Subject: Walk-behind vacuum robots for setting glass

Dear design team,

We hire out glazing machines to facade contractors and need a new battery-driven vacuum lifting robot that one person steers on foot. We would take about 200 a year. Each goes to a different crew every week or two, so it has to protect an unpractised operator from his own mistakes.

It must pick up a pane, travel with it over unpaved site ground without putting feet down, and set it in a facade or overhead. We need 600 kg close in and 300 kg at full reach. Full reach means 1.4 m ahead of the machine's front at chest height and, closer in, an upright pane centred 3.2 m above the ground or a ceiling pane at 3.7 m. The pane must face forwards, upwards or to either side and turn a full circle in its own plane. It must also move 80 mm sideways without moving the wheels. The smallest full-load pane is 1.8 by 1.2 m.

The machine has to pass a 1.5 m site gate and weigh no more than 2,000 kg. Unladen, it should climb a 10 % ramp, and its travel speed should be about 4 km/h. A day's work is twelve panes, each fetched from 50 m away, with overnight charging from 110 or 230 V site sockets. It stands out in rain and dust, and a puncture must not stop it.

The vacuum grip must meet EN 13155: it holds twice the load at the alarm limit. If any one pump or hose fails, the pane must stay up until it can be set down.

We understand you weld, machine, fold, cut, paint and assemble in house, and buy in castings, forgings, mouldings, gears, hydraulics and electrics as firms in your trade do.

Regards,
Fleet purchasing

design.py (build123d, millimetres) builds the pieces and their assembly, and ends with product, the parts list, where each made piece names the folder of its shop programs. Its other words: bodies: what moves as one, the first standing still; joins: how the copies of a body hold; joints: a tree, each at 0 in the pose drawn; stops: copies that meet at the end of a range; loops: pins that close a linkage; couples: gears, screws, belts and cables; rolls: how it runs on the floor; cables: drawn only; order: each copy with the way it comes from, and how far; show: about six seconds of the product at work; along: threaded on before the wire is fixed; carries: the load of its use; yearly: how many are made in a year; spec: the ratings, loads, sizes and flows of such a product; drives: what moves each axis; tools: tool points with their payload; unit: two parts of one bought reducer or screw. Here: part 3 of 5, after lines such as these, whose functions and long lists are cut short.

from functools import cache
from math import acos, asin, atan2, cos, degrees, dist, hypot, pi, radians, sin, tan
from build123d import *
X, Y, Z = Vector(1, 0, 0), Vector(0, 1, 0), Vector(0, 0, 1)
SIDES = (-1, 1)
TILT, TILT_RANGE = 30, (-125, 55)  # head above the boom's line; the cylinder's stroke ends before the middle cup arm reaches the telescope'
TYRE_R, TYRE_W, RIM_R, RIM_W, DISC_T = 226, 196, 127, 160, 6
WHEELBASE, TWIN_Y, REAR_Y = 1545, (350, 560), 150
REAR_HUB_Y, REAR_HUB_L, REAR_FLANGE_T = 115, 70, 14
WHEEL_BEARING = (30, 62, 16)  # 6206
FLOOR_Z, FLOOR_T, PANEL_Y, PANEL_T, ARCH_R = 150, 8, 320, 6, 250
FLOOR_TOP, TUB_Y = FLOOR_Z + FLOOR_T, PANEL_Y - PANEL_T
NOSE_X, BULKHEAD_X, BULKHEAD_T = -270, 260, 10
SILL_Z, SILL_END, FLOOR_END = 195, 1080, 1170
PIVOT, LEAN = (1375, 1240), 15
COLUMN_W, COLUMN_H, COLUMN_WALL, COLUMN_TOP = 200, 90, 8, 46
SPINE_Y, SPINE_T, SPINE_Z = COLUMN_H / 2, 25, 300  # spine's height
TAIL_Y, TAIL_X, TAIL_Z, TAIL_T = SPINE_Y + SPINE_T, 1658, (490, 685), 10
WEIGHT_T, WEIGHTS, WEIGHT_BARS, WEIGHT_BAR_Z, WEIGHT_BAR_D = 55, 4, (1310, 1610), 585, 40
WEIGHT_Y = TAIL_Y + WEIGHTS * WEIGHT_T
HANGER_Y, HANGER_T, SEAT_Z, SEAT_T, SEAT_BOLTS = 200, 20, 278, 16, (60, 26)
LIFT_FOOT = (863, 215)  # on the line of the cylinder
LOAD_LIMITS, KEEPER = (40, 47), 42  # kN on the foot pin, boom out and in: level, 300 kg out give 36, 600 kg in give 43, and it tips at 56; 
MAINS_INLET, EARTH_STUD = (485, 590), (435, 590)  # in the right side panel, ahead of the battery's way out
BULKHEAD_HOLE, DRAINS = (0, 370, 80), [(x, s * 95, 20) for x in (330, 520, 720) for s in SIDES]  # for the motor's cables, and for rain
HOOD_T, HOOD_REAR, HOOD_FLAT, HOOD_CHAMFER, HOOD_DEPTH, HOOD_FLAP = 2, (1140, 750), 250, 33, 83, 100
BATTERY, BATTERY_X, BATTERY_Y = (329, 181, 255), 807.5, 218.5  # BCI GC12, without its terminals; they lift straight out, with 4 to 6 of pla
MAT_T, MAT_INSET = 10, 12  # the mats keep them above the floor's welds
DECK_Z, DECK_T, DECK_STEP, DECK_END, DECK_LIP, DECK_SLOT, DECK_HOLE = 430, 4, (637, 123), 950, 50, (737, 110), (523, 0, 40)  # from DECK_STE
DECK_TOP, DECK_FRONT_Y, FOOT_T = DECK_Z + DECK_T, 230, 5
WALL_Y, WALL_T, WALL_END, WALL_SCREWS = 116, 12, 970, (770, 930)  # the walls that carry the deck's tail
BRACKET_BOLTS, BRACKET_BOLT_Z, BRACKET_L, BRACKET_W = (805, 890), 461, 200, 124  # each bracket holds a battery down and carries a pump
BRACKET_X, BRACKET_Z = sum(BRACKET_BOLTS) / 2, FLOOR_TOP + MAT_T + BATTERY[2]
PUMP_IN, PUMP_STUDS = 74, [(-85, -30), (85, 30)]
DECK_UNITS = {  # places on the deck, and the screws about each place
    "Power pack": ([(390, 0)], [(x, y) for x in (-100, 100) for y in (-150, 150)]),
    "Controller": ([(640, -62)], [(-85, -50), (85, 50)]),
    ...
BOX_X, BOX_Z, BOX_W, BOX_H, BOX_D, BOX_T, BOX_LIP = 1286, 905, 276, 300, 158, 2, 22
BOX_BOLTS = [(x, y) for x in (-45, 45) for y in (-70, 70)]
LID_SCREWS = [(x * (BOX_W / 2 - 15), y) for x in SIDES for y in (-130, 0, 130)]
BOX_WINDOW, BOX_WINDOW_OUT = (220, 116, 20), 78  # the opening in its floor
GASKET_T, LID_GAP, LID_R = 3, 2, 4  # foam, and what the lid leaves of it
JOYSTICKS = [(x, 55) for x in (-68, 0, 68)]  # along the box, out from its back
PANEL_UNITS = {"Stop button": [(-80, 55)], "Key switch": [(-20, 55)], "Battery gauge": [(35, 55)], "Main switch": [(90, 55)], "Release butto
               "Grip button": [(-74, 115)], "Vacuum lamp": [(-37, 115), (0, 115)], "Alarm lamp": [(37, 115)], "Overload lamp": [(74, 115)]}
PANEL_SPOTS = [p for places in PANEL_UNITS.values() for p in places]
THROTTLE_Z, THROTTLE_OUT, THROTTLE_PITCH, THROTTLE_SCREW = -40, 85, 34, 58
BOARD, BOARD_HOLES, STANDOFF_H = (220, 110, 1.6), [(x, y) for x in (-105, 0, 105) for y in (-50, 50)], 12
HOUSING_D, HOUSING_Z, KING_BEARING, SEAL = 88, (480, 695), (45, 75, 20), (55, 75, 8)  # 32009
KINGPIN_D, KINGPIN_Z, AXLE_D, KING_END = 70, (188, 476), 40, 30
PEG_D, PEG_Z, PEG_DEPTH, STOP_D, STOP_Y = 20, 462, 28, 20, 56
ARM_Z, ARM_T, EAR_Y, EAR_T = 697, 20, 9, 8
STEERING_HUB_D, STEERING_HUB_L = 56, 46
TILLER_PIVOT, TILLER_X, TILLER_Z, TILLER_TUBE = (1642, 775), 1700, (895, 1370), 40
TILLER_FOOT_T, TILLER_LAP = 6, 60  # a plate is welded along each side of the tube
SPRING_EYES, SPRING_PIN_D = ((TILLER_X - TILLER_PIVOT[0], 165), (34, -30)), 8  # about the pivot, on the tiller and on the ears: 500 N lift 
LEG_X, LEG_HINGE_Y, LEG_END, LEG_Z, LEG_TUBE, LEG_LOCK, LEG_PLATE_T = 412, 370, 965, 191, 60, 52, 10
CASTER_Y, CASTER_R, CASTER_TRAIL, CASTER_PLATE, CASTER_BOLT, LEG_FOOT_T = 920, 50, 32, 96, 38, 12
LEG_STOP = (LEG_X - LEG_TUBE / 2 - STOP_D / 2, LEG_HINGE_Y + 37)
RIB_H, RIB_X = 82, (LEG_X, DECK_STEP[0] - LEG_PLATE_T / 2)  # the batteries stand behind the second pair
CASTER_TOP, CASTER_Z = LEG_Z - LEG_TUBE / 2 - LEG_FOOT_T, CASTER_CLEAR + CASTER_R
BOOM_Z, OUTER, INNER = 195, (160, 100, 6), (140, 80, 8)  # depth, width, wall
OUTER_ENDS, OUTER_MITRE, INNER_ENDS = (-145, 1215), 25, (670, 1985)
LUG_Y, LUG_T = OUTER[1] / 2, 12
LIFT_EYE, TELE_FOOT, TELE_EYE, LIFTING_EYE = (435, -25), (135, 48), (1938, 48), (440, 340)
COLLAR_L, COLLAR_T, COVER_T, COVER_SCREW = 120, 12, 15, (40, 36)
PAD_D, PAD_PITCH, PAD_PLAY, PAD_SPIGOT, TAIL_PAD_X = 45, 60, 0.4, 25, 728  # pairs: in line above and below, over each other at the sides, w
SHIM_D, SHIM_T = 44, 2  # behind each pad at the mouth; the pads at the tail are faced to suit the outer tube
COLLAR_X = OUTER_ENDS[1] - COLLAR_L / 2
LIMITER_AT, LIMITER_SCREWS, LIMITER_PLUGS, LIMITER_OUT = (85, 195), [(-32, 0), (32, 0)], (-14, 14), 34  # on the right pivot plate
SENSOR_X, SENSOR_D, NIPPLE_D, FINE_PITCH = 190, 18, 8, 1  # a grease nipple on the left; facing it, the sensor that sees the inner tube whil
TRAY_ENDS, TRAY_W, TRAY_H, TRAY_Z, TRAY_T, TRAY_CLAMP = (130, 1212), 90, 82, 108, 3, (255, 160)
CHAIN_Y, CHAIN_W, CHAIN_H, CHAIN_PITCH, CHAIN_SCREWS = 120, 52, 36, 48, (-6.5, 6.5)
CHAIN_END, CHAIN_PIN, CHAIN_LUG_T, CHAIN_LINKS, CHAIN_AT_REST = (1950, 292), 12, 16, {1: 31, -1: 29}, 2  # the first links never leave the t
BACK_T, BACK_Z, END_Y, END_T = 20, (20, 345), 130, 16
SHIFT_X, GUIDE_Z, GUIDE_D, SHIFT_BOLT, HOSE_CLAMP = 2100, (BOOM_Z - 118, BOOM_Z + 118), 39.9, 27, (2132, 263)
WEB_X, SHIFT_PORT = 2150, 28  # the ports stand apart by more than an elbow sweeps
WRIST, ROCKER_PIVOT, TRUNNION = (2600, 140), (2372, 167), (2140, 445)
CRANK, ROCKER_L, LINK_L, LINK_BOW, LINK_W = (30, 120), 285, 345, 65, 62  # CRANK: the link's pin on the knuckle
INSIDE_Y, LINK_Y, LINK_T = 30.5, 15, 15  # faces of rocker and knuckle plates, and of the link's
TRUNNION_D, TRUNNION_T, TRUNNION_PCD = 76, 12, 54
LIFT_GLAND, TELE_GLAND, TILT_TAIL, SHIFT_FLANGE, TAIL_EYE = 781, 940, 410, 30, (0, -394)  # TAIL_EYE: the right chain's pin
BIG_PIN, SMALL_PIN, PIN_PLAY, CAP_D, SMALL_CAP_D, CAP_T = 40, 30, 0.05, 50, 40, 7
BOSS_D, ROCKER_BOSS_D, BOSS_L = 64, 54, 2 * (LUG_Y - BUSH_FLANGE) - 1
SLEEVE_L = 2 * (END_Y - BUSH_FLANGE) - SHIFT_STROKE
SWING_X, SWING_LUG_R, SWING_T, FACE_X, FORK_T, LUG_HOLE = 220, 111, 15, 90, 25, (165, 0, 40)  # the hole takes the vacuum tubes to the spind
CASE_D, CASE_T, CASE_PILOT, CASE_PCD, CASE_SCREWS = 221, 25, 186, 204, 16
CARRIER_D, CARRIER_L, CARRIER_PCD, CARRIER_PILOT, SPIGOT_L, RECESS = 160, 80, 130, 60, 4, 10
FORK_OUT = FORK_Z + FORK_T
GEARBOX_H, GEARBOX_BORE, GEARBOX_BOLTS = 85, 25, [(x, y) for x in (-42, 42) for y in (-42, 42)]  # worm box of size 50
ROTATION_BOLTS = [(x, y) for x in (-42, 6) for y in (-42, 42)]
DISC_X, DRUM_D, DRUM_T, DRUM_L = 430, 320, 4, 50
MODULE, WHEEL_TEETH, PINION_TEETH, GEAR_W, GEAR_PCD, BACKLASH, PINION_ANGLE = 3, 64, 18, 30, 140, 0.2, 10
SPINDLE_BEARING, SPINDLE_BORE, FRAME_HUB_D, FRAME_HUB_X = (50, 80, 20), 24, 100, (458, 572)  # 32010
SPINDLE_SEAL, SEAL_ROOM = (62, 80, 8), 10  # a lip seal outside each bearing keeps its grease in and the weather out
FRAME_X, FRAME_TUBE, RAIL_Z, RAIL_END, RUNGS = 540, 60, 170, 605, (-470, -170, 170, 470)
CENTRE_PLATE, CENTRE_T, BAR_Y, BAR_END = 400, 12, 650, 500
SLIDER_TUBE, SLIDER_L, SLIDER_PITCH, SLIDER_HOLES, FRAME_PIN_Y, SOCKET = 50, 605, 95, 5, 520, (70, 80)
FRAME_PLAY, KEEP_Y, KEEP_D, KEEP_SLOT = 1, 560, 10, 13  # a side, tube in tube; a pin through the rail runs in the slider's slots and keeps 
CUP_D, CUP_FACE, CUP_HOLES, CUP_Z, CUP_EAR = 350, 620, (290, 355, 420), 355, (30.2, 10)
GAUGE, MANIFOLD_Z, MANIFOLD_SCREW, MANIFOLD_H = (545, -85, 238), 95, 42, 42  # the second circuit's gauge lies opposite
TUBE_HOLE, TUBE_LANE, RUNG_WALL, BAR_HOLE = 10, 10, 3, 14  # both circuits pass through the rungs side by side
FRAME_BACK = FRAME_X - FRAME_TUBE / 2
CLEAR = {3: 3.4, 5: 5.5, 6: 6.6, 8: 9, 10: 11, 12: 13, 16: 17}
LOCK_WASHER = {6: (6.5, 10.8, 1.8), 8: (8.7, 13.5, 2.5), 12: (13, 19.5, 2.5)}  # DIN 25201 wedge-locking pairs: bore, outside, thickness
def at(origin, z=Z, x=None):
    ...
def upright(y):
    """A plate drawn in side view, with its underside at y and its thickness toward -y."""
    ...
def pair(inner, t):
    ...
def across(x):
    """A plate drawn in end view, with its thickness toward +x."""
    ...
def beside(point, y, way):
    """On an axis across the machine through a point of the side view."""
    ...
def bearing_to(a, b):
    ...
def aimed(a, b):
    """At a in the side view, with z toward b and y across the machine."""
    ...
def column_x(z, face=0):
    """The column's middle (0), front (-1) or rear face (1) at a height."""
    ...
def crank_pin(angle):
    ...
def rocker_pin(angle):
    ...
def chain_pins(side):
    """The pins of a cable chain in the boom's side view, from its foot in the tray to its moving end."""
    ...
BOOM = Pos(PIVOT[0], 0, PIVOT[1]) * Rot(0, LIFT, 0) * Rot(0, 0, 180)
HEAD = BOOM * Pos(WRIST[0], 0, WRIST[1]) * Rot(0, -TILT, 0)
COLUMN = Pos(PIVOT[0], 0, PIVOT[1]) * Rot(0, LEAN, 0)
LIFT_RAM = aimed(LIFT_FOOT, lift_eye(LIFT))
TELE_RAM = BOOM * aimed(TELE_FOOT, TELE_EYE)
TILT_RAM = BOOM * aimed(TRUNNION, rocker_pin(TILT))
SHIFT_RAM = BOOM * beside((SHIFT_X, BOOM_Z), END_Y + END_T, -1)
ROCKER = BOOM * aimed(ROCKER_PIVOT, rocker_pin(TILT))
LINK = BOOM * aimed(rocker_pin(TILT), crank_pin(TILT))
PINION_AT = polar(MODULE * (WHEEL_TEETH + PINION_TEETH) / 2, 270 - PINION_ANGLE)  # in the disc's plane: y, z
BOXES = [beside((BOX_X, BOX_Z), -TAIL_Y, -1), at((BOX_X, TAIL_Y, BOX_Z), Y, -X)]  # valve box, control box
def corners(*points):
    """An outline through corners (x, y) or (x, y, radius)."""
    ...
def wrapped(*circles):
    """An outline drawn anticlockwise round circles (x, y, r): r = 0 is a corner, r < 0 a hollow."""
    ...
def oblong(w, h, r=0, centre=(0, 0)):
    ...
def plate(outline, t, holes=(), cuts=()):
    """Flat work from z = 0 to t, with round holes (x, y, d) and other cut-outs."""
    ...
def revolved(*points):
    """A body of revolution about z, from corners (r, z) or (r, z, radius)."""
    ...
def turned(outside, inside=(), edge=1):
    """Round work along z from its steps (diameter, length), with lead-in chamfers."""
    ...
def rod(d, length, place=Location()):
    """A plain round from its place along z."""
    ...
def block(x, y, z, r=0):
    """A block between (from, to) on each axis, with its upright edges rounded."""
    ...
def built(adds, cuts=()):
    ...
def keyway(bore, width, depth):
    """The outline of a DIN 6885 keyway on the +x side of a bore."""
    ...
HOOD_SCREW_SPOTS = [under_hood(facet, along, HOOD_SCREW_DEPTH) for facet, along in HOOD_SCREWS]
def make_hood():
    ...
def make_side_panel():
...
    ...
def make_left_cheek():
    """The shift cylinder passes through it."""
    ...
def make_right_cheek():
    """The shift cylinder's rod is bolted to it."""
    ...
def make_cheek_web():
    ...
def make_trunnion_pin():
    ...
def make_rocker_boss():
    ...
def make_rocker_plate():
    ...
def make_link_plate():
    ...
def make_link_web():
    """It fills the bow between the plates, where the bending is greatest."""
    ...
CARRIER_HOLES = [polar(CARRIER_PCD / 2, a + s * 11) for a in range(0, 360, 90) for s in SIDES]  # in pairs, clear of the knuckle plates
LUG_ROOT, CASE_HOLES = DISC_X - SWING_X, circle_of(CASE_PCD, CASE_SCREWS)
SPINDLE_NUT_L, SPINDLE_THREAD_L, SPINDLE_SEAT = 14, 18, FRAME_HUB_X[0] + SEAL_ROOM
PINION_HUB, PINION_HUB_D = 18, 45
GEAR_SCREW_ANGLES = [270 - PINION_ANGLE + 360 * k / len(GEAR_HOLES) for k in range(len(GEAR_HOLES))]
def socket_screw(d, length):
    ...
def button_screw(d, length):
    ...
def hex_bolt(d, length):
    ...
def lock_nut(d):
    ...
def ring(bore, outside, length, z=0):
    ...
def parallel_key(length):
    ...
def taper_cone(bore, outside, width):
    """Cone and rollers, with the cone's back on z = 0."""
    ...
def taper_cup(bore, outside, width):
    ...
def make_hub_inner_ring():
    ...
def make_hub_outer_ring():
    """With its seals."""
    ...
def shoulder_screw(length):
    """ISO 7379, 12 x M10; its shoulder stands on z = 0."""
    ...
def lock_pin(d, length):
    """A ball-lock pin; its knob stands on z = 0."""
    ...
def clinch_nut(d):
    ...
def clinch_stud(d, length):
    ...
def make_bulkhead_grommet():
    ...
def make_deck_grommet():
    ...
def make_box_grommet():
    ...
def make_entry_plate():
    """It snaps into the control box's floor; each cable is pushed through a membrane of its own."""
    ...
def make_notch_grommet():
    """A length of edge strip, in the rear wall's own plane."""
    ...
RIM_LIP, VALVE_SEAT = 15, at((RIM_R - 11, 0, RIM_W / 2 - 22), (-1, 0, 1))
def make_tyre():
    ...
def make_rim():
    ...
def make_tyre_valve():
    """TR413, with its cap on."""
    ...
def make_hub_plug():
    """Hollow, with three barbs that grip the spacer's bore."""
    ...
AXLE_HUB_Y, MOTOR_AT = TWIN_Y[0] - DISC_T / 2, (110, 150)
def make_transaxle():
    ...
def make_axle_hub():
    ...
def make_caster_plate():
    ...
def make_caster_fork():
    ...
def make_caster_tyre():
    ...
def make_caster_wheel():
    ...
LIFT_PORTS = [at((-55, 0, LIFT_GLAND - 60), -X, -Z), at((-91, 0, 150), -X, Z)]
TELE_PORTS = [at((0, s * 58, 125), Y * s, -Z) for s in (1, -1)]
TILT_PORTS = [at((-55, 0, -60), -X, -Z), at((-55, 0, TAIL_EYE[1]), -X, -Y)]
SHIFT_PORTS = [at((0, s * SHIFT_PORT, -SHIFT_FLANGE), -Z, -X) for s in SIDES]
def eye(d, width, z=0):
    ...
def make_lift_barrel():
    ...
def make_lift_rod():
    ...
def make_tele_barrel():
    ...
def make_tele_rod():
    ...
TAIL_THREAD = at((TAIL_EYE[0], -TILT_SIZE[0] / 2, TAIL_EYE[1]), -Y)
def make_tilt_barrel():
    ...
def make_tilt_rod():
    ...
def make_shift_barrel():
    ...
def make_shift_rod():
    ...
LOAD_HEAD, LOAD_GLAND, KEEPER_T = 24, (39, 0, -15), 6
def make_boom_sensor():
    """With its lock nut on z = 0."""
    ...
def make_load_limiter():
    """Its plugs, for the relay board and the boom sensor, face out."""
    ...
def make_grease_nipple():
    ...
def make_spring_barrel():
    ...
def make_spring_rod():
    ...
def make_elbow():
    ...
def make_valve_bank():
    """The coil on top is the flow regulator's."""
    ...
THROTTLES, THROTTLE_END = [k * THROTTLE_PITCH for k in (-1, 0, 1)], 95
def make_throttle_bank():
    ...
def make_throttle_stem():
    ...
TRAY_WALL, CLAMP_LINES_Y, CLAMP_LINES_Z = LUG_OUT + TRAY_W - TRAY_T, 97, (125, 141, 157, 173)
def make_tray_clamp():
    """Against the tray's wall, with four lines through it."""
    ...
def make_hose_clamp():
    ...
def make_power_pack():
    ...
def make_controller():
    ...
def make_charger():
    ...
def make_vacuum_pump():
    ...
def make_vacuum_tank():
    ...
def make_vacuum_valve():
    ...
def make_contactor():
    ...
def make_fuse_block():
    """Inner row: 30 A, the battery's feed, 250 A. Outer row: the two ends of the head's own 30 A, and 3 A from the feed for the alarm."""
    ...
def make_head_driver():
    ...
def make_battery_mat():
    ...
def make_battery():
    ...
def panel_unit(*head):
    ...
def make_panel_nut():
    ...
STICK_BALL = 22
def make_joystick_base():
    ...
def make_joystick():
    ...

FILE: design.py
def make_stop_button():
    return panel_unit((15, 0), (15, 14), (9, 16), (9, 26), (20, 28), (20, 42, 10), (0, 42))


def make_key_switch():
    return built([panel_unit((15, 0), (14, 12), (0, 12)), block((-11, 11), (-1.5, 1.5), (12, 32))])


def make_battery_gauge():
    return panel_unit((26, 0), (26, 8, 2), (0, 8))


def push_button():
    return panel_unit((15, 0), (15, 16), (12, 16), (12, 10), (0, 10))


def make_main_switch():
    return built([panel_unit((18, 0), (17, 10), (0, 10)), block((-16, 16), (-4, 4), (10, 26), 3)])


def make_mains_inlet():
    """With its cap on."""
    return panel_unit((16, 0), (16, 4), (14, 4), (14, 22, 3), (0, 22))


def panel_lamp():
    return panel_unit((15, 0), (15, 8), (12, 8), (12, 22, 8), (0, 22))


BUTTERFLY_Z, BELLY_Z = 200, 222


def make_tiller_head():
    with BuildPart() as p:
        for z, x, deep, wide in ((0, 0, 58, 62), (40, 2, 90, 86), (110, 6, 116, 112), (170, 0, 112, 112), (BELLY_Z, -8, 76, 84)):
            with BuildSketch(Plane((x, 0, z))):
                RectangleRounded(deep, wide, 20)
        loft()
        for s in SIDES:
            with BuildLine() as grip:
                FilletPolyline((12, s * 25, 45), (12, s * 178, 85), (12, s * 178, 178), (12, s * 30, 160), radius=36)
            with BuildSketch(Plane(grip.line @ 0, z_dir=grip.line % 0)):
                Circle(14)
            sweep(path=grip.wire())
        add(block((-17.3, 17.3), (-17.3, 17.3), (-TILLER_SCREW - 20, 0), 3))
        add([rod(CLEAR[8], 40, beside((0, -TILLER_SCREW), -20, 1)), rod(12.2, 140, beside((-12, BUTTERFLY_Z), -70, 1)), rod(9, 120, Pos(11, 0, -TILLER_SCREW - 20))], mode=Mode.SUBTRACT)
    return p.part


def make_butterfly():
    wings = [place * plate(wrapped((-30, 12, 8), (0, -6, 14), (28, -4, 7), (0, 4, 14)), 26) for place in pair(55, 26)]
    return built([*wings, eye(12, 120)])


def make_belly_button():
    with BuildPart() as p:
        add(block((-42, 30), (-40, 40), (0, 30), 20))
        fillet(p.edges().group_by(Axis.Z)[-1], 16)
    return p.part


# ======================================================================== bought: head

def worm_box(bolts, motor, seat):
    """Size 50 worm box on z = 0 with its output on the z axis, and a size 30 first stage at the end of its worm."""
    main = plate(corners((-84, -60, 10), (60, -60, 14), (60, 60, 14), (-84, 60, 10)), GEARBOX_H, [(0, 0, 40.2), *[(*p, CLEAR[8]) for p in bolts]])
    fins = [block((-88, 62), (-62, 62), (z, z + 14), 12) - block((-70, 56), (-56, 56), (0, 100)) for z in (22, 49)]
    return built([main, rod(64, 16, beside((-50, 42), -74, 1)), block((-84, -14), (-134, -74), (8, 100), 8), rod(64, 14, motor * Pos(0, 0, -seat))], fins)


SWING_MOTOR, ROTATION_MOTOR = Pos(-58, -106, 108), at((0, -106, 88), X)


def make_swing_gearbox():
    return worm_box(GEARBOX_BOLTS, SWING_MOTOR, 14)


def make_rotation_gearbox():
    return worm_box(ROTATION_BOLTS, ROTATION_MOTOR, 14)


def make_head_motor():
    return revolved((0, 0), (38, 0), (38, 8), (36, 9), (36, 98), (38, 99), (38, 114, 4), (12, 114), (12, 124, 3), (0, 124))


def output_shaft(neck, length):
    """A worm box's shaft, with its key; the box lies under z = 0."""
    end, r = neck + length, GEARBOX_BORE / 2
    return built([revolved((0, -GEARBOX_H), (20, -GEARBOX_H), (20, 0), (15, 0), (15, neck), (r, neck), (r, end - 1), (r - 1, end), (0, end)), block((0, r + 3), (-4, 4), (neck + 4, end - 3))])


INPUT_Z, INPUT_SEAT, DISCS_T = (-15, CARRIER_L / 2 - RECESS - 1), 20.1, 20  # the ends of the reducer's hollow input, and the radius of its seat


def make_swing_output():
    return output_shaft(FORK_OUT - INPUT_Z[1] - 1, 40)


def make_rotation_output():
    return output_shaft(SWING_T + 1, PINION_HUB + GEAR_W)


def mirrored(*half):
    """Corners (r, z) above z = 0, and the same below."""
    return [*half, *[(r, -z) for r, z in reversed(half)]]


def make_reducer_case():
    pilot, bore = (CASE_PILOT - PIN_PLAY) / 2, CARRIER_D / 2 + 0.1
    body = revolved(*mirrored((CASE_D / 2, CASE_T / 2), (pilot, CASE_T / 2), (pilot, 29), (pilot - 1, 30), (bore, 30), (bore, DISCS_T / 2 - 0.1), (INPUT_SEAT, DISCS_T / 2 - 0.1)))
    return built(body, [rod(CLEAR[8], CASE_T, Pos(*p, -CASE_T / 2)) for p in CASE_HOLES])


CARRIER_THREADS, CARRIER_THREAD_L = [at((*p, -CARRIER_L / 2), -Z) for p in CARRIER_HOLES], (CARRIER_L - DISCS_T) / 2


def make_reducer_carrier():
    r, low, spigot, floor = CARRIER_D / 2, -CARRIER_L / 2, (CARRIER_PILOT - PIN_PLAY) / 2, INPUT_Z[0] - 0.1
    body = revolved((0, low - SPIGOT_L), (spigot - 1, low - SPIGOT_L), (spigot, 1 + low - SPIGOT_L), (spigot, low), (r, low), (r, -DISCS_T / 2), (INPUT_SEAT, -DISCS_T / 2), (INPUT_SEAT, floor), (0, floor))
    return built(body, [rod(12, CARRIER_THREAD_L, Pos(*p, low)) for p in CARRIER_HOLES])


def make_reducer_flange():
    """The carrier's upper flange."""
    r, h, pilot, lip = CARRIER_D / 2, CARRIER_L / 2, CARRIER_PILOT / 2, INPUT_Z[1] + 0.1
    return revolved((INPUT_SEAT, DISCS_T / 2), (r, DISCS_T / 2), (r, h), (pilot + 1, h), (pilot, h - 1), (pilot, h - RECESS), (INPUT_SEAT - 1, h - RECESS), (INPUT_SEAT - 1, lip), (INPUT_SEAT, lip))


def make_reducer_input():
    low, high = INPUT_Z
    return built(ring(GEARBOX_BORE, 40, high - low, low), [Pos(0, 0, low) * plate(keyway(GEARBOX_BORE, 8, 3.3), high - low)])


def make_cup_pad():
    face = CUP_FACE - FRAME_X
    return revolved((3, 46), (100, 46), (100, 36), (112, 36, 6), (140, 64, 30), (CUP_D / 2, face - 6, 3), (CUP_D / 2, face), (CUP_D / 2 - 12, face), (112, face - 12), (3, face - 12))


CUP_PORT = (0, 84, 8)


def make_cup_back():
    seat, (inner, t) = FRAME_TUBE / 2, CUP_EAR
    ears = [place * plate(corners((-76, seat + 2), (-62, -6, 25), (0, -26, 60), (62, -6, 25), (76, seat + 2)), t, [(0, 0, 12.5)]) for place in pair(inner, t)]
    ribs = [across(x - 3) * plate(corners((s * (inner + 5), -2), (s * reach, seat + 1), (s * (inner + 5), seat + 1)), 6) for x, reach in ((-52, 72), (-24, 86), (24, 86), (52, 72)) for s in SIDES]
    return built([revolved((0, seat), (94, seat), (100, 36), (100, 46), (0, 46)), *ears, *ribs, rod(14, seat - CUP_PORT[2] + 1, Pos(CUP_PORT))],
                 [rod(6, 35, Pos(CUP_PORT)), rod(8, 12, Pos(0, 0, 34)), rod(5, CUP_PORT[1], at((0, 0, 39), Y))])


def make_tube_plug():
    return built([plate(oblong(FRAME_TUBE, FRAME_TUBE, 6), 4), block((-27, 27), (-27, 27), (-16, 0), 3)], [block((-24, 24), (-24, 24), (-16, 0), 2)])


MANIFOLD_PORT, MANIFOLD_END, MANIFOLD_TOP = FRAME_TUBE / 2, MANIFOLD_SCREW + 18, MANIFOLD_H + 10  # height and reach of the end outlets; height of the others
MANIFOLD_PITCH = 20


def make_manifold():
    """On top the inlet, between the outlets for the gauge and the middle cup; at its ends those for the outer cups."""
    ports = [*[rod(14, MANIFOLD_END, at((0, 0, MANIFOLD_PORT), Y * s)) for s in SIDES], *[rod(14, MANIFOLD_TOP, Pos(0, k * MANIFOLD_PITCH)) for k in (-1, 0, 1)]]
    return built([block((-12, 12), (10 - MANIFOLD_END, MANIFOLD_END - 10), (0, MANIFOLD_H), 2), *ports], [rod(CLEAR[6], MANIFOLD_H, Pos(0, s * MANIFOLD_SCREW)) for s in SIDES])


TUBE_ELBOW_OUT = (22, 0, 16)


def make_tube_elbow():
    """Its ribbed stem is pushed into the outer rung's hole."""
    r, outlet = TUBE_HOLE / 2, at((0, 0, TUBE_ELBOW_OUT[2]), X)
    return built([revolved((0, 0), (0, -12), (r - 0.5, -12), (r + 0.04, -4), (r + 0.04, 0)), rod(14, 4), rod(11, 22), rod(12, TUBE_ELBOW_OUT[0], outlet)], [rod(6.2, 30, Pos(0, 0, -12)), rod(6.2, TUBE_ELBOW_OUT[0], outlet)])


def make_vacuum_gauge():
    return revolved((0, -24), (6, -24), (6, 0), (30, 0), (31.5, 26), (28, 28), (28, 25), (0, 25))


def chain_link(outside, bars, adds=(), cuts=()):
    """From the pin at the origin to the next along x, with its pins along y."""
    cheek = plate(wrapped((0, 0, CHAIN_H / 2), (CHAIN_PITCH, 0, CHAIN_H / 2)), 3)
    return built([*[place * cheek for place in pair(outside - 3, 3)], *[block((19, CHAIN_PITCH - 19), (1 - outside, outside - 1), z) for z in bars], *adds], cuts)


CHAIN_BARS = [(1 - CHAIN_H / 2, 4 - CHAIN_H / 2), (CHAIN_H / 2 - 4, CHAIN_H / 2 - 1)]
chain_eyes = lambda: [rod(CHAIN_PIN + 0.1, CHAIN_W, beside((x, 0), -CHAIN_W / 2, 1)) for x in (0, CHAIN_PITCH)]


def make_inner_link():
    outside = CHAIN_W / 2 - 3.2
    return chain_link(outside, CHAIN_BARS, [rod(CHAIN_PIN, 3.5, beside((x, 0), s * outside, s)) for x in (0, CHAIN_PITCH) for s in SIDES])


def make_outer_link():
    return chain_link(CHAIN_W / 2, CHAIN_BARS, cuts=chain_eyes())


def make_end_link():
    """Open on top; its floor takes two screws."""
    return chain_link(CHAIN_W / 2, [(-CHAIN_H / 2, 3 - CHAIN_H / 2)], cuts=[*chain_eyes(), *[rod(CLEAR[5], 5, Pos(CHAIN_PITCH / 2, y, -CHAIN_H / 2)) for y in CHAIN_SCREWS]])

# ======================================================================== assembly
# Where a piece has a left and a right copy, the left one (toward -y in the product's frame) comes first.

LEFT_RIGHT = (1, -1)  # y in BOOM and HEAD
FRONT = [beside((0, TYRE_R), 0, s) for s in SIDES]
REAR = [beside((WHEELBASE, TYRE_R), 0, s) for s in SIDES]
WHEELS = [f * Pos(0, 0, y) for f in FRONT for y in TWIN_Y] + [f * Pos(0, 0, REAR_Y) for f in REAR]
WHEEL_BEARINGS = [f * Pos(0, 0, y) for f in REAR for y in (REAR_HUB_Y, AXLE_END - WHEEL_BEARING[2])]
KING = Pos(WHEELBASE, 0, 0)
KING_BEARINGS = [KING * Pos(0, 0, KING_SEATS[0]), KING * at((0, 0, KING_SEATS[1]), -Z, X)]
TILLER = Pos(TILLER_PIVOT[0], 0, TILLER_PIVOT[1])
TILLER_HEAD = Pos(TILLER_X, 0, TILLER_Z[1])
TILLER_SPRING, FOOT_OUT = TILLER * aimed(*SPRING_EYES), TILLER_TUBE / 2 + TILLER_FOOT_T
LEGS = [at((LEG_X, s * LEG_HINGE_Y, LEG_Z), Z, X * s) for s in SIDES]
CASTERS = [Pos(LEG_X, s * CASTER_Y, 0) for s in SIDES]
CASTER_WHEELS = [c * beside((CASTER_TRAIL, CASTER_Z), 0, 1) for c in CASTERS]
REAR_WALL = Pos(column_x(FLOOR_TOP, -1), 0, FLOOR_TOP) * Rot(0, LEAN, 0)
REAR_WALLS = [REAR_WALL * at((0, 0, 0), -X, -Y), REAR_WALL * across(-PANEL_T)]
BATTERIES = [at((BATTERY_X, s * BATTERY_Y, FLOOR_TOP + MAT_T), Z, X * s) for s in SIDES]
BRACKETS = [at((BRACKET_X, s * TUB_Y, BRACKET_Z), Z, X * s) for s in SIDES]
PUMPS = [Pos(BRACKET_X, s * (TUB_Y - PUMP_IN), BRACKET_Z + DECK_T) for s in SIDES]
ON_DECK = {name: [Pos(x, y, DECK_TOP) for x, y in places] for name, (places, _) in DECK_UNITS.items()}
BOX_REAR = [box * at((r * BOX_W / 2, THROTTLE_Z, THROTTLE_OUT), X * r, Z * -r) for box, r in zip(BOXES, (1, -1))]
THROTTLE_STEMS = [wall * at((x, 0, 21), Y, X) for wall in BOX_REAR for x in THROTTLES]
THROTTLE_SCREWS = [(s * THROTTLE_SCREW, 0) for s in SIDES]
BOX_TOP = lambda k, x, out: BOXES[k] * at((x * (1, -1)[k], BOX_H / 2, out), Y, X)
PANEL_PLACES = [*[BOX_TOP(0, *p) for p in JOYSTICKS], *[BOX_TOP(1, *p) for p in PANEL_SPOTS]]
ON_PANEL = {name: [BOX_TOP(1, *p) for p in places] for name, places in PANEL_UNITS.items()}
BOX_FLOORS = [box * at((0, -BOX_H / 2, BOX_WINDOW_OUT), Y, X) for box in BOXES]
INLET, EARTH = [beside(p, PANEL_Y, 1) for p in (MAINS_INLET, EARTH_STUD)]
LOAD_PIN = beside(LIFT_FOOT, TAIL_Y, -1)
ALONG_BOOM = BOOM * at((0, 0, BOOM_Z), X, Z)
FACES = [(Z, OUTER[0] / 2, INNER[0] / 2), (-Z, OUTER[0] / 2, INNER[0] / 2), (Y, OUTER[1] / 2, INNER[1] / 2), (-Y, OUTER[1] / 2, INNER[1] / 2)]
on_face = lambda x, n, out: BOOM * at(Vector(x, 0, BOOM_Z) + n * out, n, X if n.Z else Z)  # with its pair of pads along x
COLLAR = [on_face(COLLAR_X, n, outer) for n, outer, _ in FACES]
NIPPLE, BOOM_SENSOR = [on_face(SENSOR_X, n, outer) for n, outer, _ in FACES[2:]]
LIMITER = BOOM * beside(LIMITER_AT, -LUG_OUT, -1)
TRAY_CLAMPS = [BOOM * beside(TRAY_CLAMP, s * (LUG_OUT + TRAY_W), s) for s in LEFT_RIGHT]
CHAINS = [[BOOM * Pos(a[0], s * CHAIN_Y, a[1]) * Rot(0, -bearing_to(a, b), 0) for a, b in zip(chain_pins(s), chain_pins(s)[1:])] for s in LEFT_RIGHT]
END_LINKS = [link for chain in CHAINS for link in (chain[0] * Rot(180, 0, 0), chain[-1] * Rot(180 * (chain is CHAINS[0]), 0, 0))]
CHAIN_LUG_Y = CHAIN_Y - CHAIN_W / 2 - 1.5
TRUNNIONS = [BOOM * beside(TRUNNION, s * (LUG_OUT + TRUNNION_T), -s) for s in LEFT_RIGHT]
SWING_AXIS = HEAD * Pos(SWING_X, 0, 0)
DISC = HEAD * across(DISC_X)
GEAR = HEAD * across(FRAME_BACK - CENTRE_T - GEAR_W) * Rot(0, 0, GEAR_SCREW_ANGLES[0])
PINION = DISC * Pos(*PINION_AT) * Rot(0, 0, GEAR_SCREW_ANGLES[0] + 180 / PINION_TEETH)
SPINDLE_BEARINGS = [HEAD * across(SPINDLE_SEAT), HEAD * at((FRAME_HUB_X[1] - SEAL_ROOM, 0, 0), -X, Y)]
FRAME = HEAD * Pos(FRAME_X, 0, 0)
CUP_ROWS = (BAR_Y, 0, -BAR_Y)
CUPS = [FRAME * at((0, y, s * CUP_Z), X, Z if y > 0 else -Z) for y in CUP_ROWS for s in SIDES]  # the outer ones with their ports inward
SOCKETS = [FRAME * Pos(FRAME_PLAY, k * BAR_Y, s * RAIL_Z) for k in LEFT_RIGHT for s in SIDES]
KEEP_PINS = [FRAME * Pos(0, k * KEEP_Y, s * RAIL_Z) * across(-FRAME_TUBE / 2) for k in LEFT_RIGHT for s in SIDES]
TUBE_ELBOWS = [FRAME * at((s * TUBE_LANE, k * (RUNGS[-1] + FRAME_TUBE / 2), 0), Y * k, Z * s) for k in LEFT_RIGHT for s in SIDES]  # each points to its cup
RUNG_FACES = [(RUNGS[-1] - FRAME_TUBE / 2, 1), (RUNGS[-2] + FRAME_TUBE / 2, -1), (RUNGS[-2] - FRAME_TUBE / 2, 1)]  # those that the tubes pass, from the outside in
RUNG_GROMMETS = [FRAME * at((s * TUBE_LANE, k * y, 0), Y * k * way_in, X) for k in LEFT_RIGHT for y, way_in in RUNG_FACES for s in SIDES]
FRAME_PINS = [FRAME * at((0, k * FRAME_PIN_Y, s * (RAIL_Z + FRAME_TUBE / 2)), Z * s, X) for k in LEFT_RIGHT for s in SIDES]
MANIFOLDS = [HEAD * at((FRAME_BACK, 0, s * MANIFOLD_Z), X, -Z) for s in SIDES]
GAUGES = [HEAD * at((*GAUGE[:2], s * GAUGE[2]), -X, Y * s) for s in SIDES]

PORTS = [ram * p for ram, ports in ((LIFT_RAM, LIFT_PORTS), (TELE_RAM, TELE_PORTS), (SHIFT_RAM, SHIFT_PORTS), (TILT_RAM, TILT_PORTS)) for p in ports]

# Pins: the place under the head, with z along the pin; and the length to the cap
PINS = {
    "Main pin": ([BOOM * beside(p, -LUG_OUT, 1) for p in ((0, 0), LIFT_EYE, WRIST)], 2 * LUG_OUT),
    "Ram pin": ([BOOM * beside(p, -LUG_OUT, 1) for p in (TELE_FOOT, TELE_EYE, ROCKER_PIVOT)], 2 * LUG_OUT),
    "Link pin": ([BOOM * beside(p, -INSIDE_OUT, 1) for p in (rocker_pin(TILT), crank_pin(TILT))], 2 * INSIDE_OUT),
    "Leg pin": ([leg * at((0, 0, LEG_GRIP / 2), -Z, X) for leg in LEGS], LEG_GRIP),
}
pin_heads = lambda name: [p * Pos(0, 0, -CAP_T) for p in PINS[name][0]]
pin_ends = lambda *names: [p * Pos(0, 0, PINS[name][1]) for name in names for p in PINS[name][0]]
CAPS = [*pin_ends("Main pin"), LOAD_PIN * Pos(0, 0, 2 * TAIL_Y), *pin_ends("Ram pin"),  # 1 to 7
        *[beside((x, WEIGHT_BAR_Z), s * WEIGHT_Y, s) for s in SIDES for x in WEIGHT_BARS],  # 8 to 11
        *[BOOM * beside((SHIFT_X, z), s * GUIDE_L / 2, s) for s in LEFT_RIGHT for z in GUIDE_Z],  # 12 to 15
        KING * Pos(0, 0, ARM_Z + STEERING_HUB_L)]  # 16
SMALL_CAPS = [*pin_ends("Link pin", "Leg pin"), *[f * Pos(0, 0, AXLE_END) for f in REAR], *TRAY_CLAMPS]
BIG_BUSHES = [BOOM * beside(p, s * length / 2, -s) for p, length in (((0, 0), BOSS_L), *[((SHIFT_X, z), SLEEVE_L) for z in GUIDE_Z], (WRIST, BOSS_L)) for s in LEFT_RIGHT]
SMALL_BUSHES = [BOOM * beside(ROCKER_PIVOT, s * BOSS_L / 2, -s) for s in LEFT_RIGHT]
CHAIN_FEET = [(CHAIN_PITCH / 2, y) for y in CHAIN_SCREWS]
LINK_BUSHES = [LINK * beside((0, z), s * LINK_Y, s) for s in LEFT_RIGHT for z in (0, LINK_L)]


def each(piece, places):
    return [place * piece for place in places]


def within(frame, places):
    return [frame * place for place in places]


def pattern(frames, points, z):
    return [frame * Pos(x, y, z) for frame in frames for x, y in points]


def on_washers(d, seats):
    return pattern(seats, [(0, 0)], LOCK_WASHER[d][2])


# Seats of the lock washers
HOOD_SEATS = [beside(p, s * (PANEL_Y + HOOD_T), s) for s in SIDES for p in HOOD_SCREW_SPOTS]
DECK_TAIL_SEATS = [Pos(*p, DECK_TOP) for p in DECK_TAIL_SCREWS]
CASTER_SEATS = [c * at((x, y, CASTER_TOP - 6), -Z, X) for c in CASTERS for x, y in CASTER_HOLES]
DECK_FRONT_SEATS = [at((BULKHEAD_X + BULKHEAD_T + DECK_T, s * DECK_FRONT_Y, DECK_TOP + DECK_LIP / 2), X) for s in SIDES]
BOX_SEATS = pattern(BOXES[:1], BOX_BOLTS, BOX_T + 8) + pattern(BOXES[1:], BOX_BOLTS, BOX_T)
KEEPER_SEATS = [LOAD_PIN * at((0, KEEPER, -KEEPER_T), -Z, X)]
WHEEL_SEATS = pattern(REAR, WHEEL_HOLES, REAR_Y + DISC_T / 2)


if __name__ == "__main__":
    assembly = Compound(children=[
        # chassis weldment
        Pos(0, 0, FLOOR_Z) * make_floor(),  # Floor-1
        *each(make_frame_plate(), pair(SPINE_Y, SPINE_T)),  # Frame plate
        COLUMN * make_column(),  # Column-1
        COLUMN * Pos(0, 0, COLUMN_TOP) * make_column_cap(),  # Column cap-1
        *each(make_pivot_boss(), [BOOM * beside(p, -BOSS_L / 2, 1) for p in ((0, 0), WRIST)]),  # Pivot boss
        KING * Pos(0, 0, TAIL_Z[1] - TAIL_T) * make_tail_top(),  # Tail top-1
        KING * Pos(0, 0, TAIL_Z[0]) * make_tail_bottom(),  # Tail bottom-1
        Pos(0, 0, sum(TAIL_Z) / 2) * across(TAIL_X - TAIL_T) * make_tail_end(),  # Tail end-1
        KING * Pos(0, 0, HOUSING_Z[0]) * make_kingpin_housing(),  # Kingpin housing-1
        *each(make_steering_stop(), [KING * Pos((PEG_D + STOP_D) / 2, s * STOP_Y, TAIL_Z[0] - STOP_L) for s in SIDES]),  # Steering stop
        across(BULKHEAD_X) * make_bulkhead(),  # Bulkhead-1
        across(BULKHEAD_X) * Pos(BULKHEAD_HOLE[:2]) * make_bulkhead_grommet(),  # Bulkhead grommet-1
        *each(make_axle_hanger(), pair(HANGER_Y - HANGER_T / 2, HANGER_T)),  # Axle hanger
        *each(make_axle_seat(), [Pos(0, s * HANGER_Y, SEAT_Z) for s in SIDES]),  # Axle seat
        across(NOSE_X) * make_nose_plate(),  # Nose plate-1
        *each(make_rear_wall(), REAR_WALLS),  # Rear wall
        *each(make_notch_grommet(), REAR_WALLS),  # Notch grommet
        *each(make_battery_wall(), pair(WALL_Y - WALL_T / 2, WALL_T)),  # Battery wall
        *each(make_floor_rib(), [Pos(0, s * (TUB_Y + TAIL_Y) / 2, FLOOR_TOP + RIB_H / 2) * across(x - LEG_PLATE_T / 2) for x in RIB_X for s in SIDES]),  # Floor rib
        upright(-TUB_Y) * make_side_panel(),  # Side panel-1
        upright(PANEL_Y) * make_inlet_panel(),  # Inlet panel-1
        *each(make_sill(), [Pos((SILL[0][0] + SILL[1][0]) / 2, s * (SILL[0][1] + SILL[1][1]) / 2, (FLOOR_TOP + SILL_Z) / 2) * Rot(0, 0, s * bearing_to(*SILL)) * upright(PANEL_T * (s < 0)) for s in SIDES]),  # Sill
        *each(make_leg_plate(), [leg * Pos(0, 0, z) for leg in LEGS for z in (-LEG_GRIP / 2, LEG_GRIP / 2 - LEG_PLATE_T)]),  # Leg plate
        *each(make_leg_stop(), [Pos(LEG_STOP[0], s * LEG_STOP[1], LEG_Z - LEG_GRIP / 2 + LEG_PLATE_T) for s in SIDES]),  # Leg stop
        *each(make_box_mount(), [box * Pos(0, 0, -SPINE_T) for box in BOXES]),  # Box mount
        # counterweights and hood
        *each(make_counterweight(), [pair(TAIL_Y + k * WEIGHT_T, WEIGHT_T)[side] for side in (0, 1) for k in range(WEIGHTS)]),  # Counterweight
        *each(make_weight_bar(), [beside((x, WEIGHT_BAR_Z), s * SPINE_Y, s) for s in SIDES for x in WEIGHT_BARS]),  # Weight bar
        at((HOOD_REAR[0], 0, HOOD_REAR[1] + HOOD_T), -Z, -X) * make_hood(),  # Hood-1
        *each(button_screw(6, 10), on_washers(6, HOOD_SEATS)),  # Hood screw
        # front axle and wheels
        Pos(0, 0, TYRE_R) * make_transaxle(),  # Transaxle-1
        *each(make_axle_hub(), [f * Pos(0, 0, AXLE_HUB_Y) for f in FRONT]),  # Axle hub
        *each(hex_bolt(12, 35), [at((x, s * HANGER_Y + y, SEAT_Z - 20), -Z, X) for s in SIDES for x, y in SEAT_HOLES]),  # Axle bolt
        *each(make_tyre(), WHEELS),  # Tyre
        *each(make_rim(), WHEELS),  # Rim
        *each(make_tyre_valve(), [place * VALVE_SEAT for place in WHEELS]),  # Tyre valve
        *each(make_wheel_spacer(), [f * Pos(0, 0, TWIN_Y[0] + DISC_T / 2) for f in FRONT]),  # Wheel spacer
        *each(socket_screw(12, 240), pattern(FRONT, WHEEL_HOLES, TWIN_Y[1] + DISC_T / 2)),  # Twin bolt
        *each(make_hub_plug(), [f * Pos(0, 0, TWIN_Y[1] + DISC_T / 2) for f in FRONT]),  # Hub plug
        # steering
        *each(taper_cup(*KING_BEARING), KING_BEARINGS),  # Kingpin cup
        *each(taper_cone(*KING_BEARING), KING_BEARINGS),  # Kingpin cone
        *each(ring(*SEAL), [KING * Pos(0, 0, z) for z in (HOUSING_Z[0] + 1, HOUSING_Z[1] - 1 - SEAL[2])]),  # Kingpin seal
        KING * Pos(0, 0, KINGPIN_Z[0]) * make_kingpin(),  # Kingpin-1
        KING * at((PEG_DEPTH - KINGPIN_D / 2, 0, PEG_Z), -X) * turned([(PEG_D, 60)]),  # Steering peg-1
        REAR[1] * Pos(0, 0, -AXLE_END) * make_rear_axle(),  # Rear axle-1
        *each(make_rear_hub(), [f * Pos(0, 0, REAR_HUB_Y) for f in REAR]),  # Rear hub
        *each(make_hub_outer_ring(), WHEEL_BEARINGS),  # Hub outer ring
        *each(make_hub_inner_ring(), WHEEL_BEARINGS),  # Hub inner ring
        *each(hex_bolt(12, 25), on_washers(12, WHEEL_SEATS)),  # Wheel bolt
        KING * Pos(0, 0, KING_SEATS[1]) * make_seal_ring(),  # Seal ring-1
        KING * Pos(KING_END / 2 - 4, 0, KINGPIN_Z[0] + KING_KEY[1]) * parallel_key(KING_KEY[2]),  # Steering key-1
        KING * Pos(0, 0, ARM_Z) * make_steering_hub(),  # Steering hub-1
        KING * Pos(0, 0, ARM_Z) * make_steering_arm(),  # Steering arm-1
        *each(make_tiller_ear(), within(TILLER, pair(EAR_Y, EAR_T))),  # Tiller ear
        *each(make_tiller_foot(), within(TILLER, pair(TILLER_TUBE / 2, TILLER_FOOT_T))),  # Tiller foot
        Pos(TILLER_X, 0, TILLER_Z[0]) * make_tiller_tube(),  # Tiller tube-1
        *each(ring(17, 30, 3), [TILLER * beside((0, 0), s * (EAR_Y + EAR_T), s) for s in SIDES]),  # Friction washer
        TILLER * beside((0, 0), -FOOT_OUT, -1) * hex_bolt(16, 80),  # Tiller bolt-1
        TILLER * beside((0, 0), FOOT_OUT, 1) * lock_nut(16),  # Tiller nut-1
        TILLER * beside(TILLER_STOP, -TILLER_TUBE / 2, 1) * make_stop_sleeve(),  # Stop sleeve-1
        TILLER * beside(TILLER_STOP, -FOOT_OUT, -1) * hex_bolt(10, 65),  # Tiller stop bolt-1
        TILLER * beside(TILLER_STOP, FOOT_OUT, 1) * lock_nut(10),  # Tiller stop nut-1
        TILLER_SPRING * make_spring_barrel(),  # Spring barrel-1
        TILLER_SPRING * make_spring_rod(),  # Spring rod-1
        TILLER * beside(SPRING_EYES[1], -16, 1) * turned([(SPRING_PIN_D, 32)], edge=0.8),  # Spring pin-1
        TILLER * beside(SPRING_EYES[0], -FOOT_OUT, -1) * button_screw(8, 65),  # Spring screw-1
        TILLER * beside(SPRING_EYES[0], FOOT_OUT, 1) * lock_nut(8),  # Spring nut-1
        TILLER_HEAD * make_tiller_head(),  # Tiller head-1
        TILLER_HEAD * Pos(-12, 0, BUTTERFLY_Z) * make_butterfly(),  # Butterfly-1
        TILLER_HEAD * Pos(-2, 0, BELLY_Z) * make_belly_button(),  # Belly button-1
        TILLER_HEAD * beside((0, -TILLER_SCREW), -TILLER_TUBE / 2, -1) * button_screw(8, 50),  # Tiller head screw-1
        TILLER_HEAD * beside((0, -TILLER_SCREW), TILLER_TUBE / 2, 1) * lock_nut(8),  # Tiller head nut-1
        # outriggers
        *each(make_leg(), [leg * at((0, 0, 0), Y, X) for leg in LEGS]),  # Leg
        *each(make_leg_boss(), [leg * Pos(0, 0, -LEG_BOSS_L / 2) for leg in LEGS]),  # Leg boss
        *each(make_leg_sleeve(), [leg * Pos(0, LEG_LOCK, -LEG_TUBE / 2) for leg in LEGS]),  # Leg sleeve
        *each(make_leg_end(), [leg * at((0, LEG_END - LEG_HINGE_Y, 0), Y, X) for leg in LEGS]),  # Leg end
        *each(make_leg_foot(), [c * Pos(0, 0, CASTER_TOP) for c in CASTERS]),  # Leg foot
        *each(make_caster_plate(), CASTERS),  # Caster plate
        *each(make_caster_fork(), CASTERS),  # Caster fork
        *each(make_caster_wheel(), CASTER_WHEELS),  # Caster wheel
        *each(make_caster_tyre(), CASTER_WHEELS),  # Caster tyre
        *each(hex_bolt(8, 20), on_washers(8, CASTER_SEATS)),  # Caster bolt
        *each(lock_pin(16, LEG_GRIP + 8), [leg * Pos(0, LEG_LOCK, LEG_GRIP / 2) for leg in LEGS]),  # Leg lock pin
        # under the hood
        *each(make_battery_mat(), [battery * Pos(0, 0, -MAT_T) for battery in BATTERIES]),  # Battery mat
        *each(make_battery(), BATTERIES),  # Battery
        *each(make_battery_bracket(), BRACKETS),  # Battery bracket
        *each(hex_bolt(8, 20), [beside((x, BRACKET_BOLT_Z), s * PANEL_Y, s) for s in SIDES for x in BRACKET_BOLTS]),  # Bracket bolt
        *each(lock_nut(8), [beside((x, BRACKET_BOLT_Z), s * (TUB_Y - DECK_T), -s) for s in SIDES for x in BRACKET_BOLTS]),  # Bracket nut
        *each(clinch_stud(6, 16), pattern(PUMPS, PUMP_STUDS, -DECK_T)),  # Pump stud
        *each(lock_nut(6), pattern(PUMPS, PUMP_STUDS, FOOT_T)),  # Pump nut
        Pos(0, 0, DECK_Z) * make_deck(),  # Deck-1
        *each(clinch_nut(6), [at((*p, DECK_Z), -Z, X) for p in DECK_SCREWS]),  # Deck nut
        Pos(*DECK_HOLE[:2], DECK_Z) * make_deck_grommet(),  # Deck grommet-1
        *each(hex_bolt(8, 20), on_washers(8, DECK_FRONT_SEATS)),  # Deck bolt
        *each(make_power_pack(), ON_DECK["Power pack"]),  # Power pack
        *each(make_controller(), ON_DECK["Controller"]),  # Controller
        *each(make_charger(), ON_DECK["Charger"]),  # Charger
        *each(make_vacuum_pump(), PUMPS),  # Vacuum pump
        *each(make_vacuum_tank(), ON_DECK["Vacuum tank"]),  # Vacuum tank
        *each(make_vacuum_valve(), ON_DECK["Vacuum valve"]),  # Vacuum valve
        *each(make_contactor(), ON_DECK["Contactor"]),  # Contactor
        *each(make_fuse_block(), ON_DECK["Fuse block"]),  # Fuse block
        *each(make_head_driver(), ON_DECK["Head driver"]),  # Head driver
        *each(socket_screw(6, 14), [Pos(*p, DECK_TOP + FOOT_T) for p in DECK_SCREWS] + on_washers(6, DECK_TAIL_SEATS)),  # Deck screw
        INLET * make_mains_inlet(),  # Mains inlet-1
        EARTH * hex_bolt(6, 20),  # Earth stud-1
        EARTH * at((0, 0, -PANEL_T), -Z, X) * lock_nut(6),  # Earth nut-1
        # boxes
        BOXES[0] * make_valve_box(),  # Valve box-1
        BOXES[1] * make_control_box(),  # Control box-1
        BOXES[0] * Pos(0, 0, BOX_T) * make_valve_bank(),  # Valve bank-1
        *each(socket_screw(8, 22), on_washers(8, BOX_SEATS)),  # Box screw
        *each(ring(3, 4.2, STANDOFF_H), pattern(BOXES[1:], BOARD_HOLES, 0)),  # Standoff
        BOXES[1] * Pos(0, 0, STANDOFF_H) * make_relay_board(),  # Relay board-1
        *each(socket_screw(3, 8), pattern(BOXES[1:], BOARD_HOLES, STANDOFF_H + BOARD[2])),  # Board screw
        *each(make_joystick_base(), PANEL_PLACES[:3]),  # Joystick base
        *each(make_joystick(), [p * Pos(0, 0, STICK_BALL) for p in PANEL_PLACES[:3]]),  # Joystick
        *each(make_stop_button(), ON_PANEL["Stop button"]),  # Stop button
        *each(make_key_switch(), ON_PANEL["Key switch"]),  # Key switch
        *each(make_battery_gauge(), ON_PANEL["Battery gauge"]),  # Battery gauge
        *each(make_main_switch(), ON_PANEL["Main switch"]),  # Main switch
        *each(push_button(), ON_PANEL["Release button"]),  # Release button
        *each(push_button(), ON_PANEL["Grip button"]),  # Grip button
        *each(panel_lamp(), ON_PANEL["Vacuum lamp"]),  # Vacuum lamp
        *each(panel_lamp(), ON_PANEL["Alarm lamp"]),  # Alarm lamp
        *each(panel_lamp(), ON_PANEL["Overload lamp"]),  # Overload lamp
        *each(make_panel_nut(), [*[p * Pos(0, 0, -BOX_T - 7) for p in PANEL_PLACES], INLET * Pos(0, 0, -PANEL_T - 7)]),  # Panel nut
        *each(make_throttle_bank(), BOX_REAR),  # Throttle bank
        *each(make_throttle_stem(), THROTTLE_STEMS),  # Throttle stem
        *each(button_screw(5, 10), pattern(BOX_REAR, THROTTLE_SCREWS, 4)),  # Throttle screw
        *each(clinch_nut(5), [p * Rot(180, 0, 0) for p in pattern(BOXES, LID_SCREWS, BOX_D - BOX_T) + pattern(BOX_REAR, THROTTLE_SCREWS, -BOX_T)]),  # Box nut
        BOX_FLOORS[0] * make_box_grommet(),  # Box grommet-1
        BOX_FLOORS[1] * make_entry_plate(),  # Entry plate-1
        *each(make_lid_gasket(), [box * Pos(0, 0, BOX_D + LID_GAP - GASKET_T) for box in BOXES]),  # Lid gasket
        *each(make_box_lid(), [box * Pos(0, 0, BOX_D + LID_GAP) for box in BOXES]),  # Box lid
        *each(button_screw(5, 10), pattern(BOXES, LID_SCREWS, BOX_D + LID_GAP + BOX_T)),  # Lid screw
        # outer boom
        ALONG_BOOM * make_outer_tube(),  # Outer tube-1
        ALONG_BOOM * at((0, 0, OUTER_ENDS[0]), (tan(radians(OUTER_MITRE)), 0, -1), (1, 0, tan(radians(OUTER_MITRE)))) * make_boom_end(),  # Boom end-1
        *each(make_pivot_plate(), within(BOOM, pair(LUG_Y, LUG_T)[::-1])),  # Pivot plate
        *each(make_lift_lug(), within(BOOM, pair(LUG_Y, LUG_T)[::-1])),  # Lift lug
        BOOM * beside(LIFTING_EYE, -LUG_OUT, 1) * make_lifting_bar(),  # Lifting bar-1
        *each(make_collar_top(), COLLAR[:2]),  # Collar top
        *each(make_collar_side(), COLLAR[2:]),  # Collar side
        BOOM * Pos(0, LUG_OUT, TRAY_Z) * make_left_tray(),  # Left tray-1
        BOOM * Pos(0, -LUG_OUT, TRAY_Z) * make_right_tray(),  # Right tray-1
        *each(make_mouth_pad(), pattern(COLLAR, PAD_SPOTS, -OUTER[2] - PAD_GAP)),  # Mouth pad
        *each(make_pad_shim(), pattern(COLLAR, PAD_SPOTS, COLLAR_T - SHIM_T)),  # Pad shim
        *each(make_pad_cover(), [c * Pos(0, 0, COLLAR_T) for c in COLLAR]),  # Pad cover
        *each(socket_screw(10, 25), pattern(COLLAR, COVER_HOLES, COLLAR_T + COVER_T)),  # Cover screw
        NIPPLE * make_grease_nipple(),  # Grease nipple-1
        BOOM_SENSOR * make_boom_sensor(),  # Boom sensor-1
        LIMITER * make_load_limiter(),  # Load limiter-1
        *each(socket_screw(6, 14), pattern([LIMITER], LIMITER_SCREWS, FOOT_T)),  # Limiter screw
        *each(make_tray_clamp(), [BOOM * at((TRAY_CLAMP[0], s * TRAY_WALL, TRAY_CLAMP[1]), Y * s, X * -s) for s in LEFT_RIGHT]),  # Tray clamp
        # inner boom
        ALONG_BOOM * make_inner_tube(),  # Inner tube-1
        *each(make_tail_pad(), [p * Rot(180, 0, 0) for p in pattern([on_face(TAIL_PAD_X, n, inner) for n, _, inner in FACES], PAD_SPOTS, PAD_GAP)]),  # Tail pad
        BOOM * across(INNER_ENDS[1]) * make_back_plate(),  # Back plate-1
        *each(make_end_plate(), within(BOOM, pair(END_Y, END_T)[::-1])),  # End plate
        *each(make_rod_lug(), within(BOOM, pair(LUG_Y, LUG_T)[::-1])),  # Rod lug
        BOOM * upright(CHAIN_LUG_Y) * make_chain_lug(),  # Chain lug-1
        *each(make_guide_bar(), [BOOM * beside((SHIFT_X, z), -GUIDE_L / 2, 1) for z in GUIDE_Z]),  # Guide bar
        BOOM * at((HOSE_CLAMP[0], GUIDE_L / 2, HOSE_CLAMP[1]), Y, X) * make_hose_clamp(),  # Hose clamp-1
        BOOM * beside(HOSE_CLAMP, GUIDE_L / 2 + 28, 1) * socket_screw(6, 40),  # Clamp screw-1
        # carriage and tilt linkage
        BOOM * upright(LUG_OUT) * make_left_cheek(),  # Left cheek-1
        BOOM * upright(-LUG_Y) * make_right_cheek(),  # Right cheek-1
        BOOM * across(WEB_X) * make_cheek_web(),  # Cheek web-1
        *each(make_sleeve(), [BOOM * beside((SHIFT_X, z), -SLEEVE_L / 2, 1) for z in GUIDE_Z]),  # Sleeve
        *each(make_trunnion_pin(), TRUNNIONS),  # Trunnion pin
        *each(socket_screw(8, 22), [t * at((x, y, 0), -Z, X) for t in TRUNNIONS for x, y in TRUNNION_HOLES]),  # Trunnion screw
        *each(make_rocker_plate(), within(ROCKER, pair(INSIDE_Y, LUG_T)[::-1])),  # Rocker plate
        ROCKER * beside((0, 0), -BOSS_L / 2, 1) * make_rocker_boss(),  # Rocker boss-1
        *each(make_link_plate(), within(LINK, pair(LINK_Y, LINK_T)[::-1])),  # Link plate
        LINK * upright(LINK_Y) * make_link_web(),  # Link web-1
        # cylinders
        LIFT_RAM * make_lift_barrel(),  # Lift barrel-1
        LIFT_RAM * make_lift_rod(),  # Lift rod-1
        TELE_RAM * make_tele_barrel(),  # Telescope barrel-1
        TELE_RAM * make_tele_rod(),  # Telescope rod-1
        SHIFT_RAM * make_shift_barrel(),  # Shift barrel-1
        SHIFT_RAM * make_shift_rod(),  # Shift rod-1
        *each(socket_screw(8, 45), [SHIFT_RAM * at((x, y, -SHIFT_FLANGE), -Z, X) for x, y in SHIFT_HOLES]),  # Shift screw
        BOOM * beside((SHIFT_X, BOOM_Z), -LUG_OUT, -1) * socket_screw(12, 35),  # Shift rod screw-1
        TILT_RAM * make_tilt_barrel(),  # Tilt barrel-1
        TILT_RAM * make_tilt_rod(),  # Tilt rod-1
        *each(make_elbow(), PORTS),  # Elbow
        # cable chains
        *each(make_end_link(), END_LINKS),  # End link
        *each(make_inner_link(), [link for chain in CHAINS for link in chain[1::2]]),  # Inner link
        *each(make_outer_link(), [link for chain in CHAINS for link in chain[2:-1:2]]),  # Outer link
        *each(button_screw(5, 10), pattern(END_LINKS[::2], CHAIN_FEET, 3 - CHAIN_H / 2)),  # Chain screw
        *each(clinch_nut(5), [p * Rot(180, 0, 0) for p in pattern(END_LINKS[::2], CHAIN_FEET, -CHAIN_H / 2 - TRAY_T)]),  # Tray nut
        BOOM * beside(CHAIN_END, CHAIN_LUG_Y, 1) * shoulder_screw(55),  # Left chain pin-1
        TILT_RAM * TAIL_THREAD * shoulder_screw(160),  # Right chain pin-1
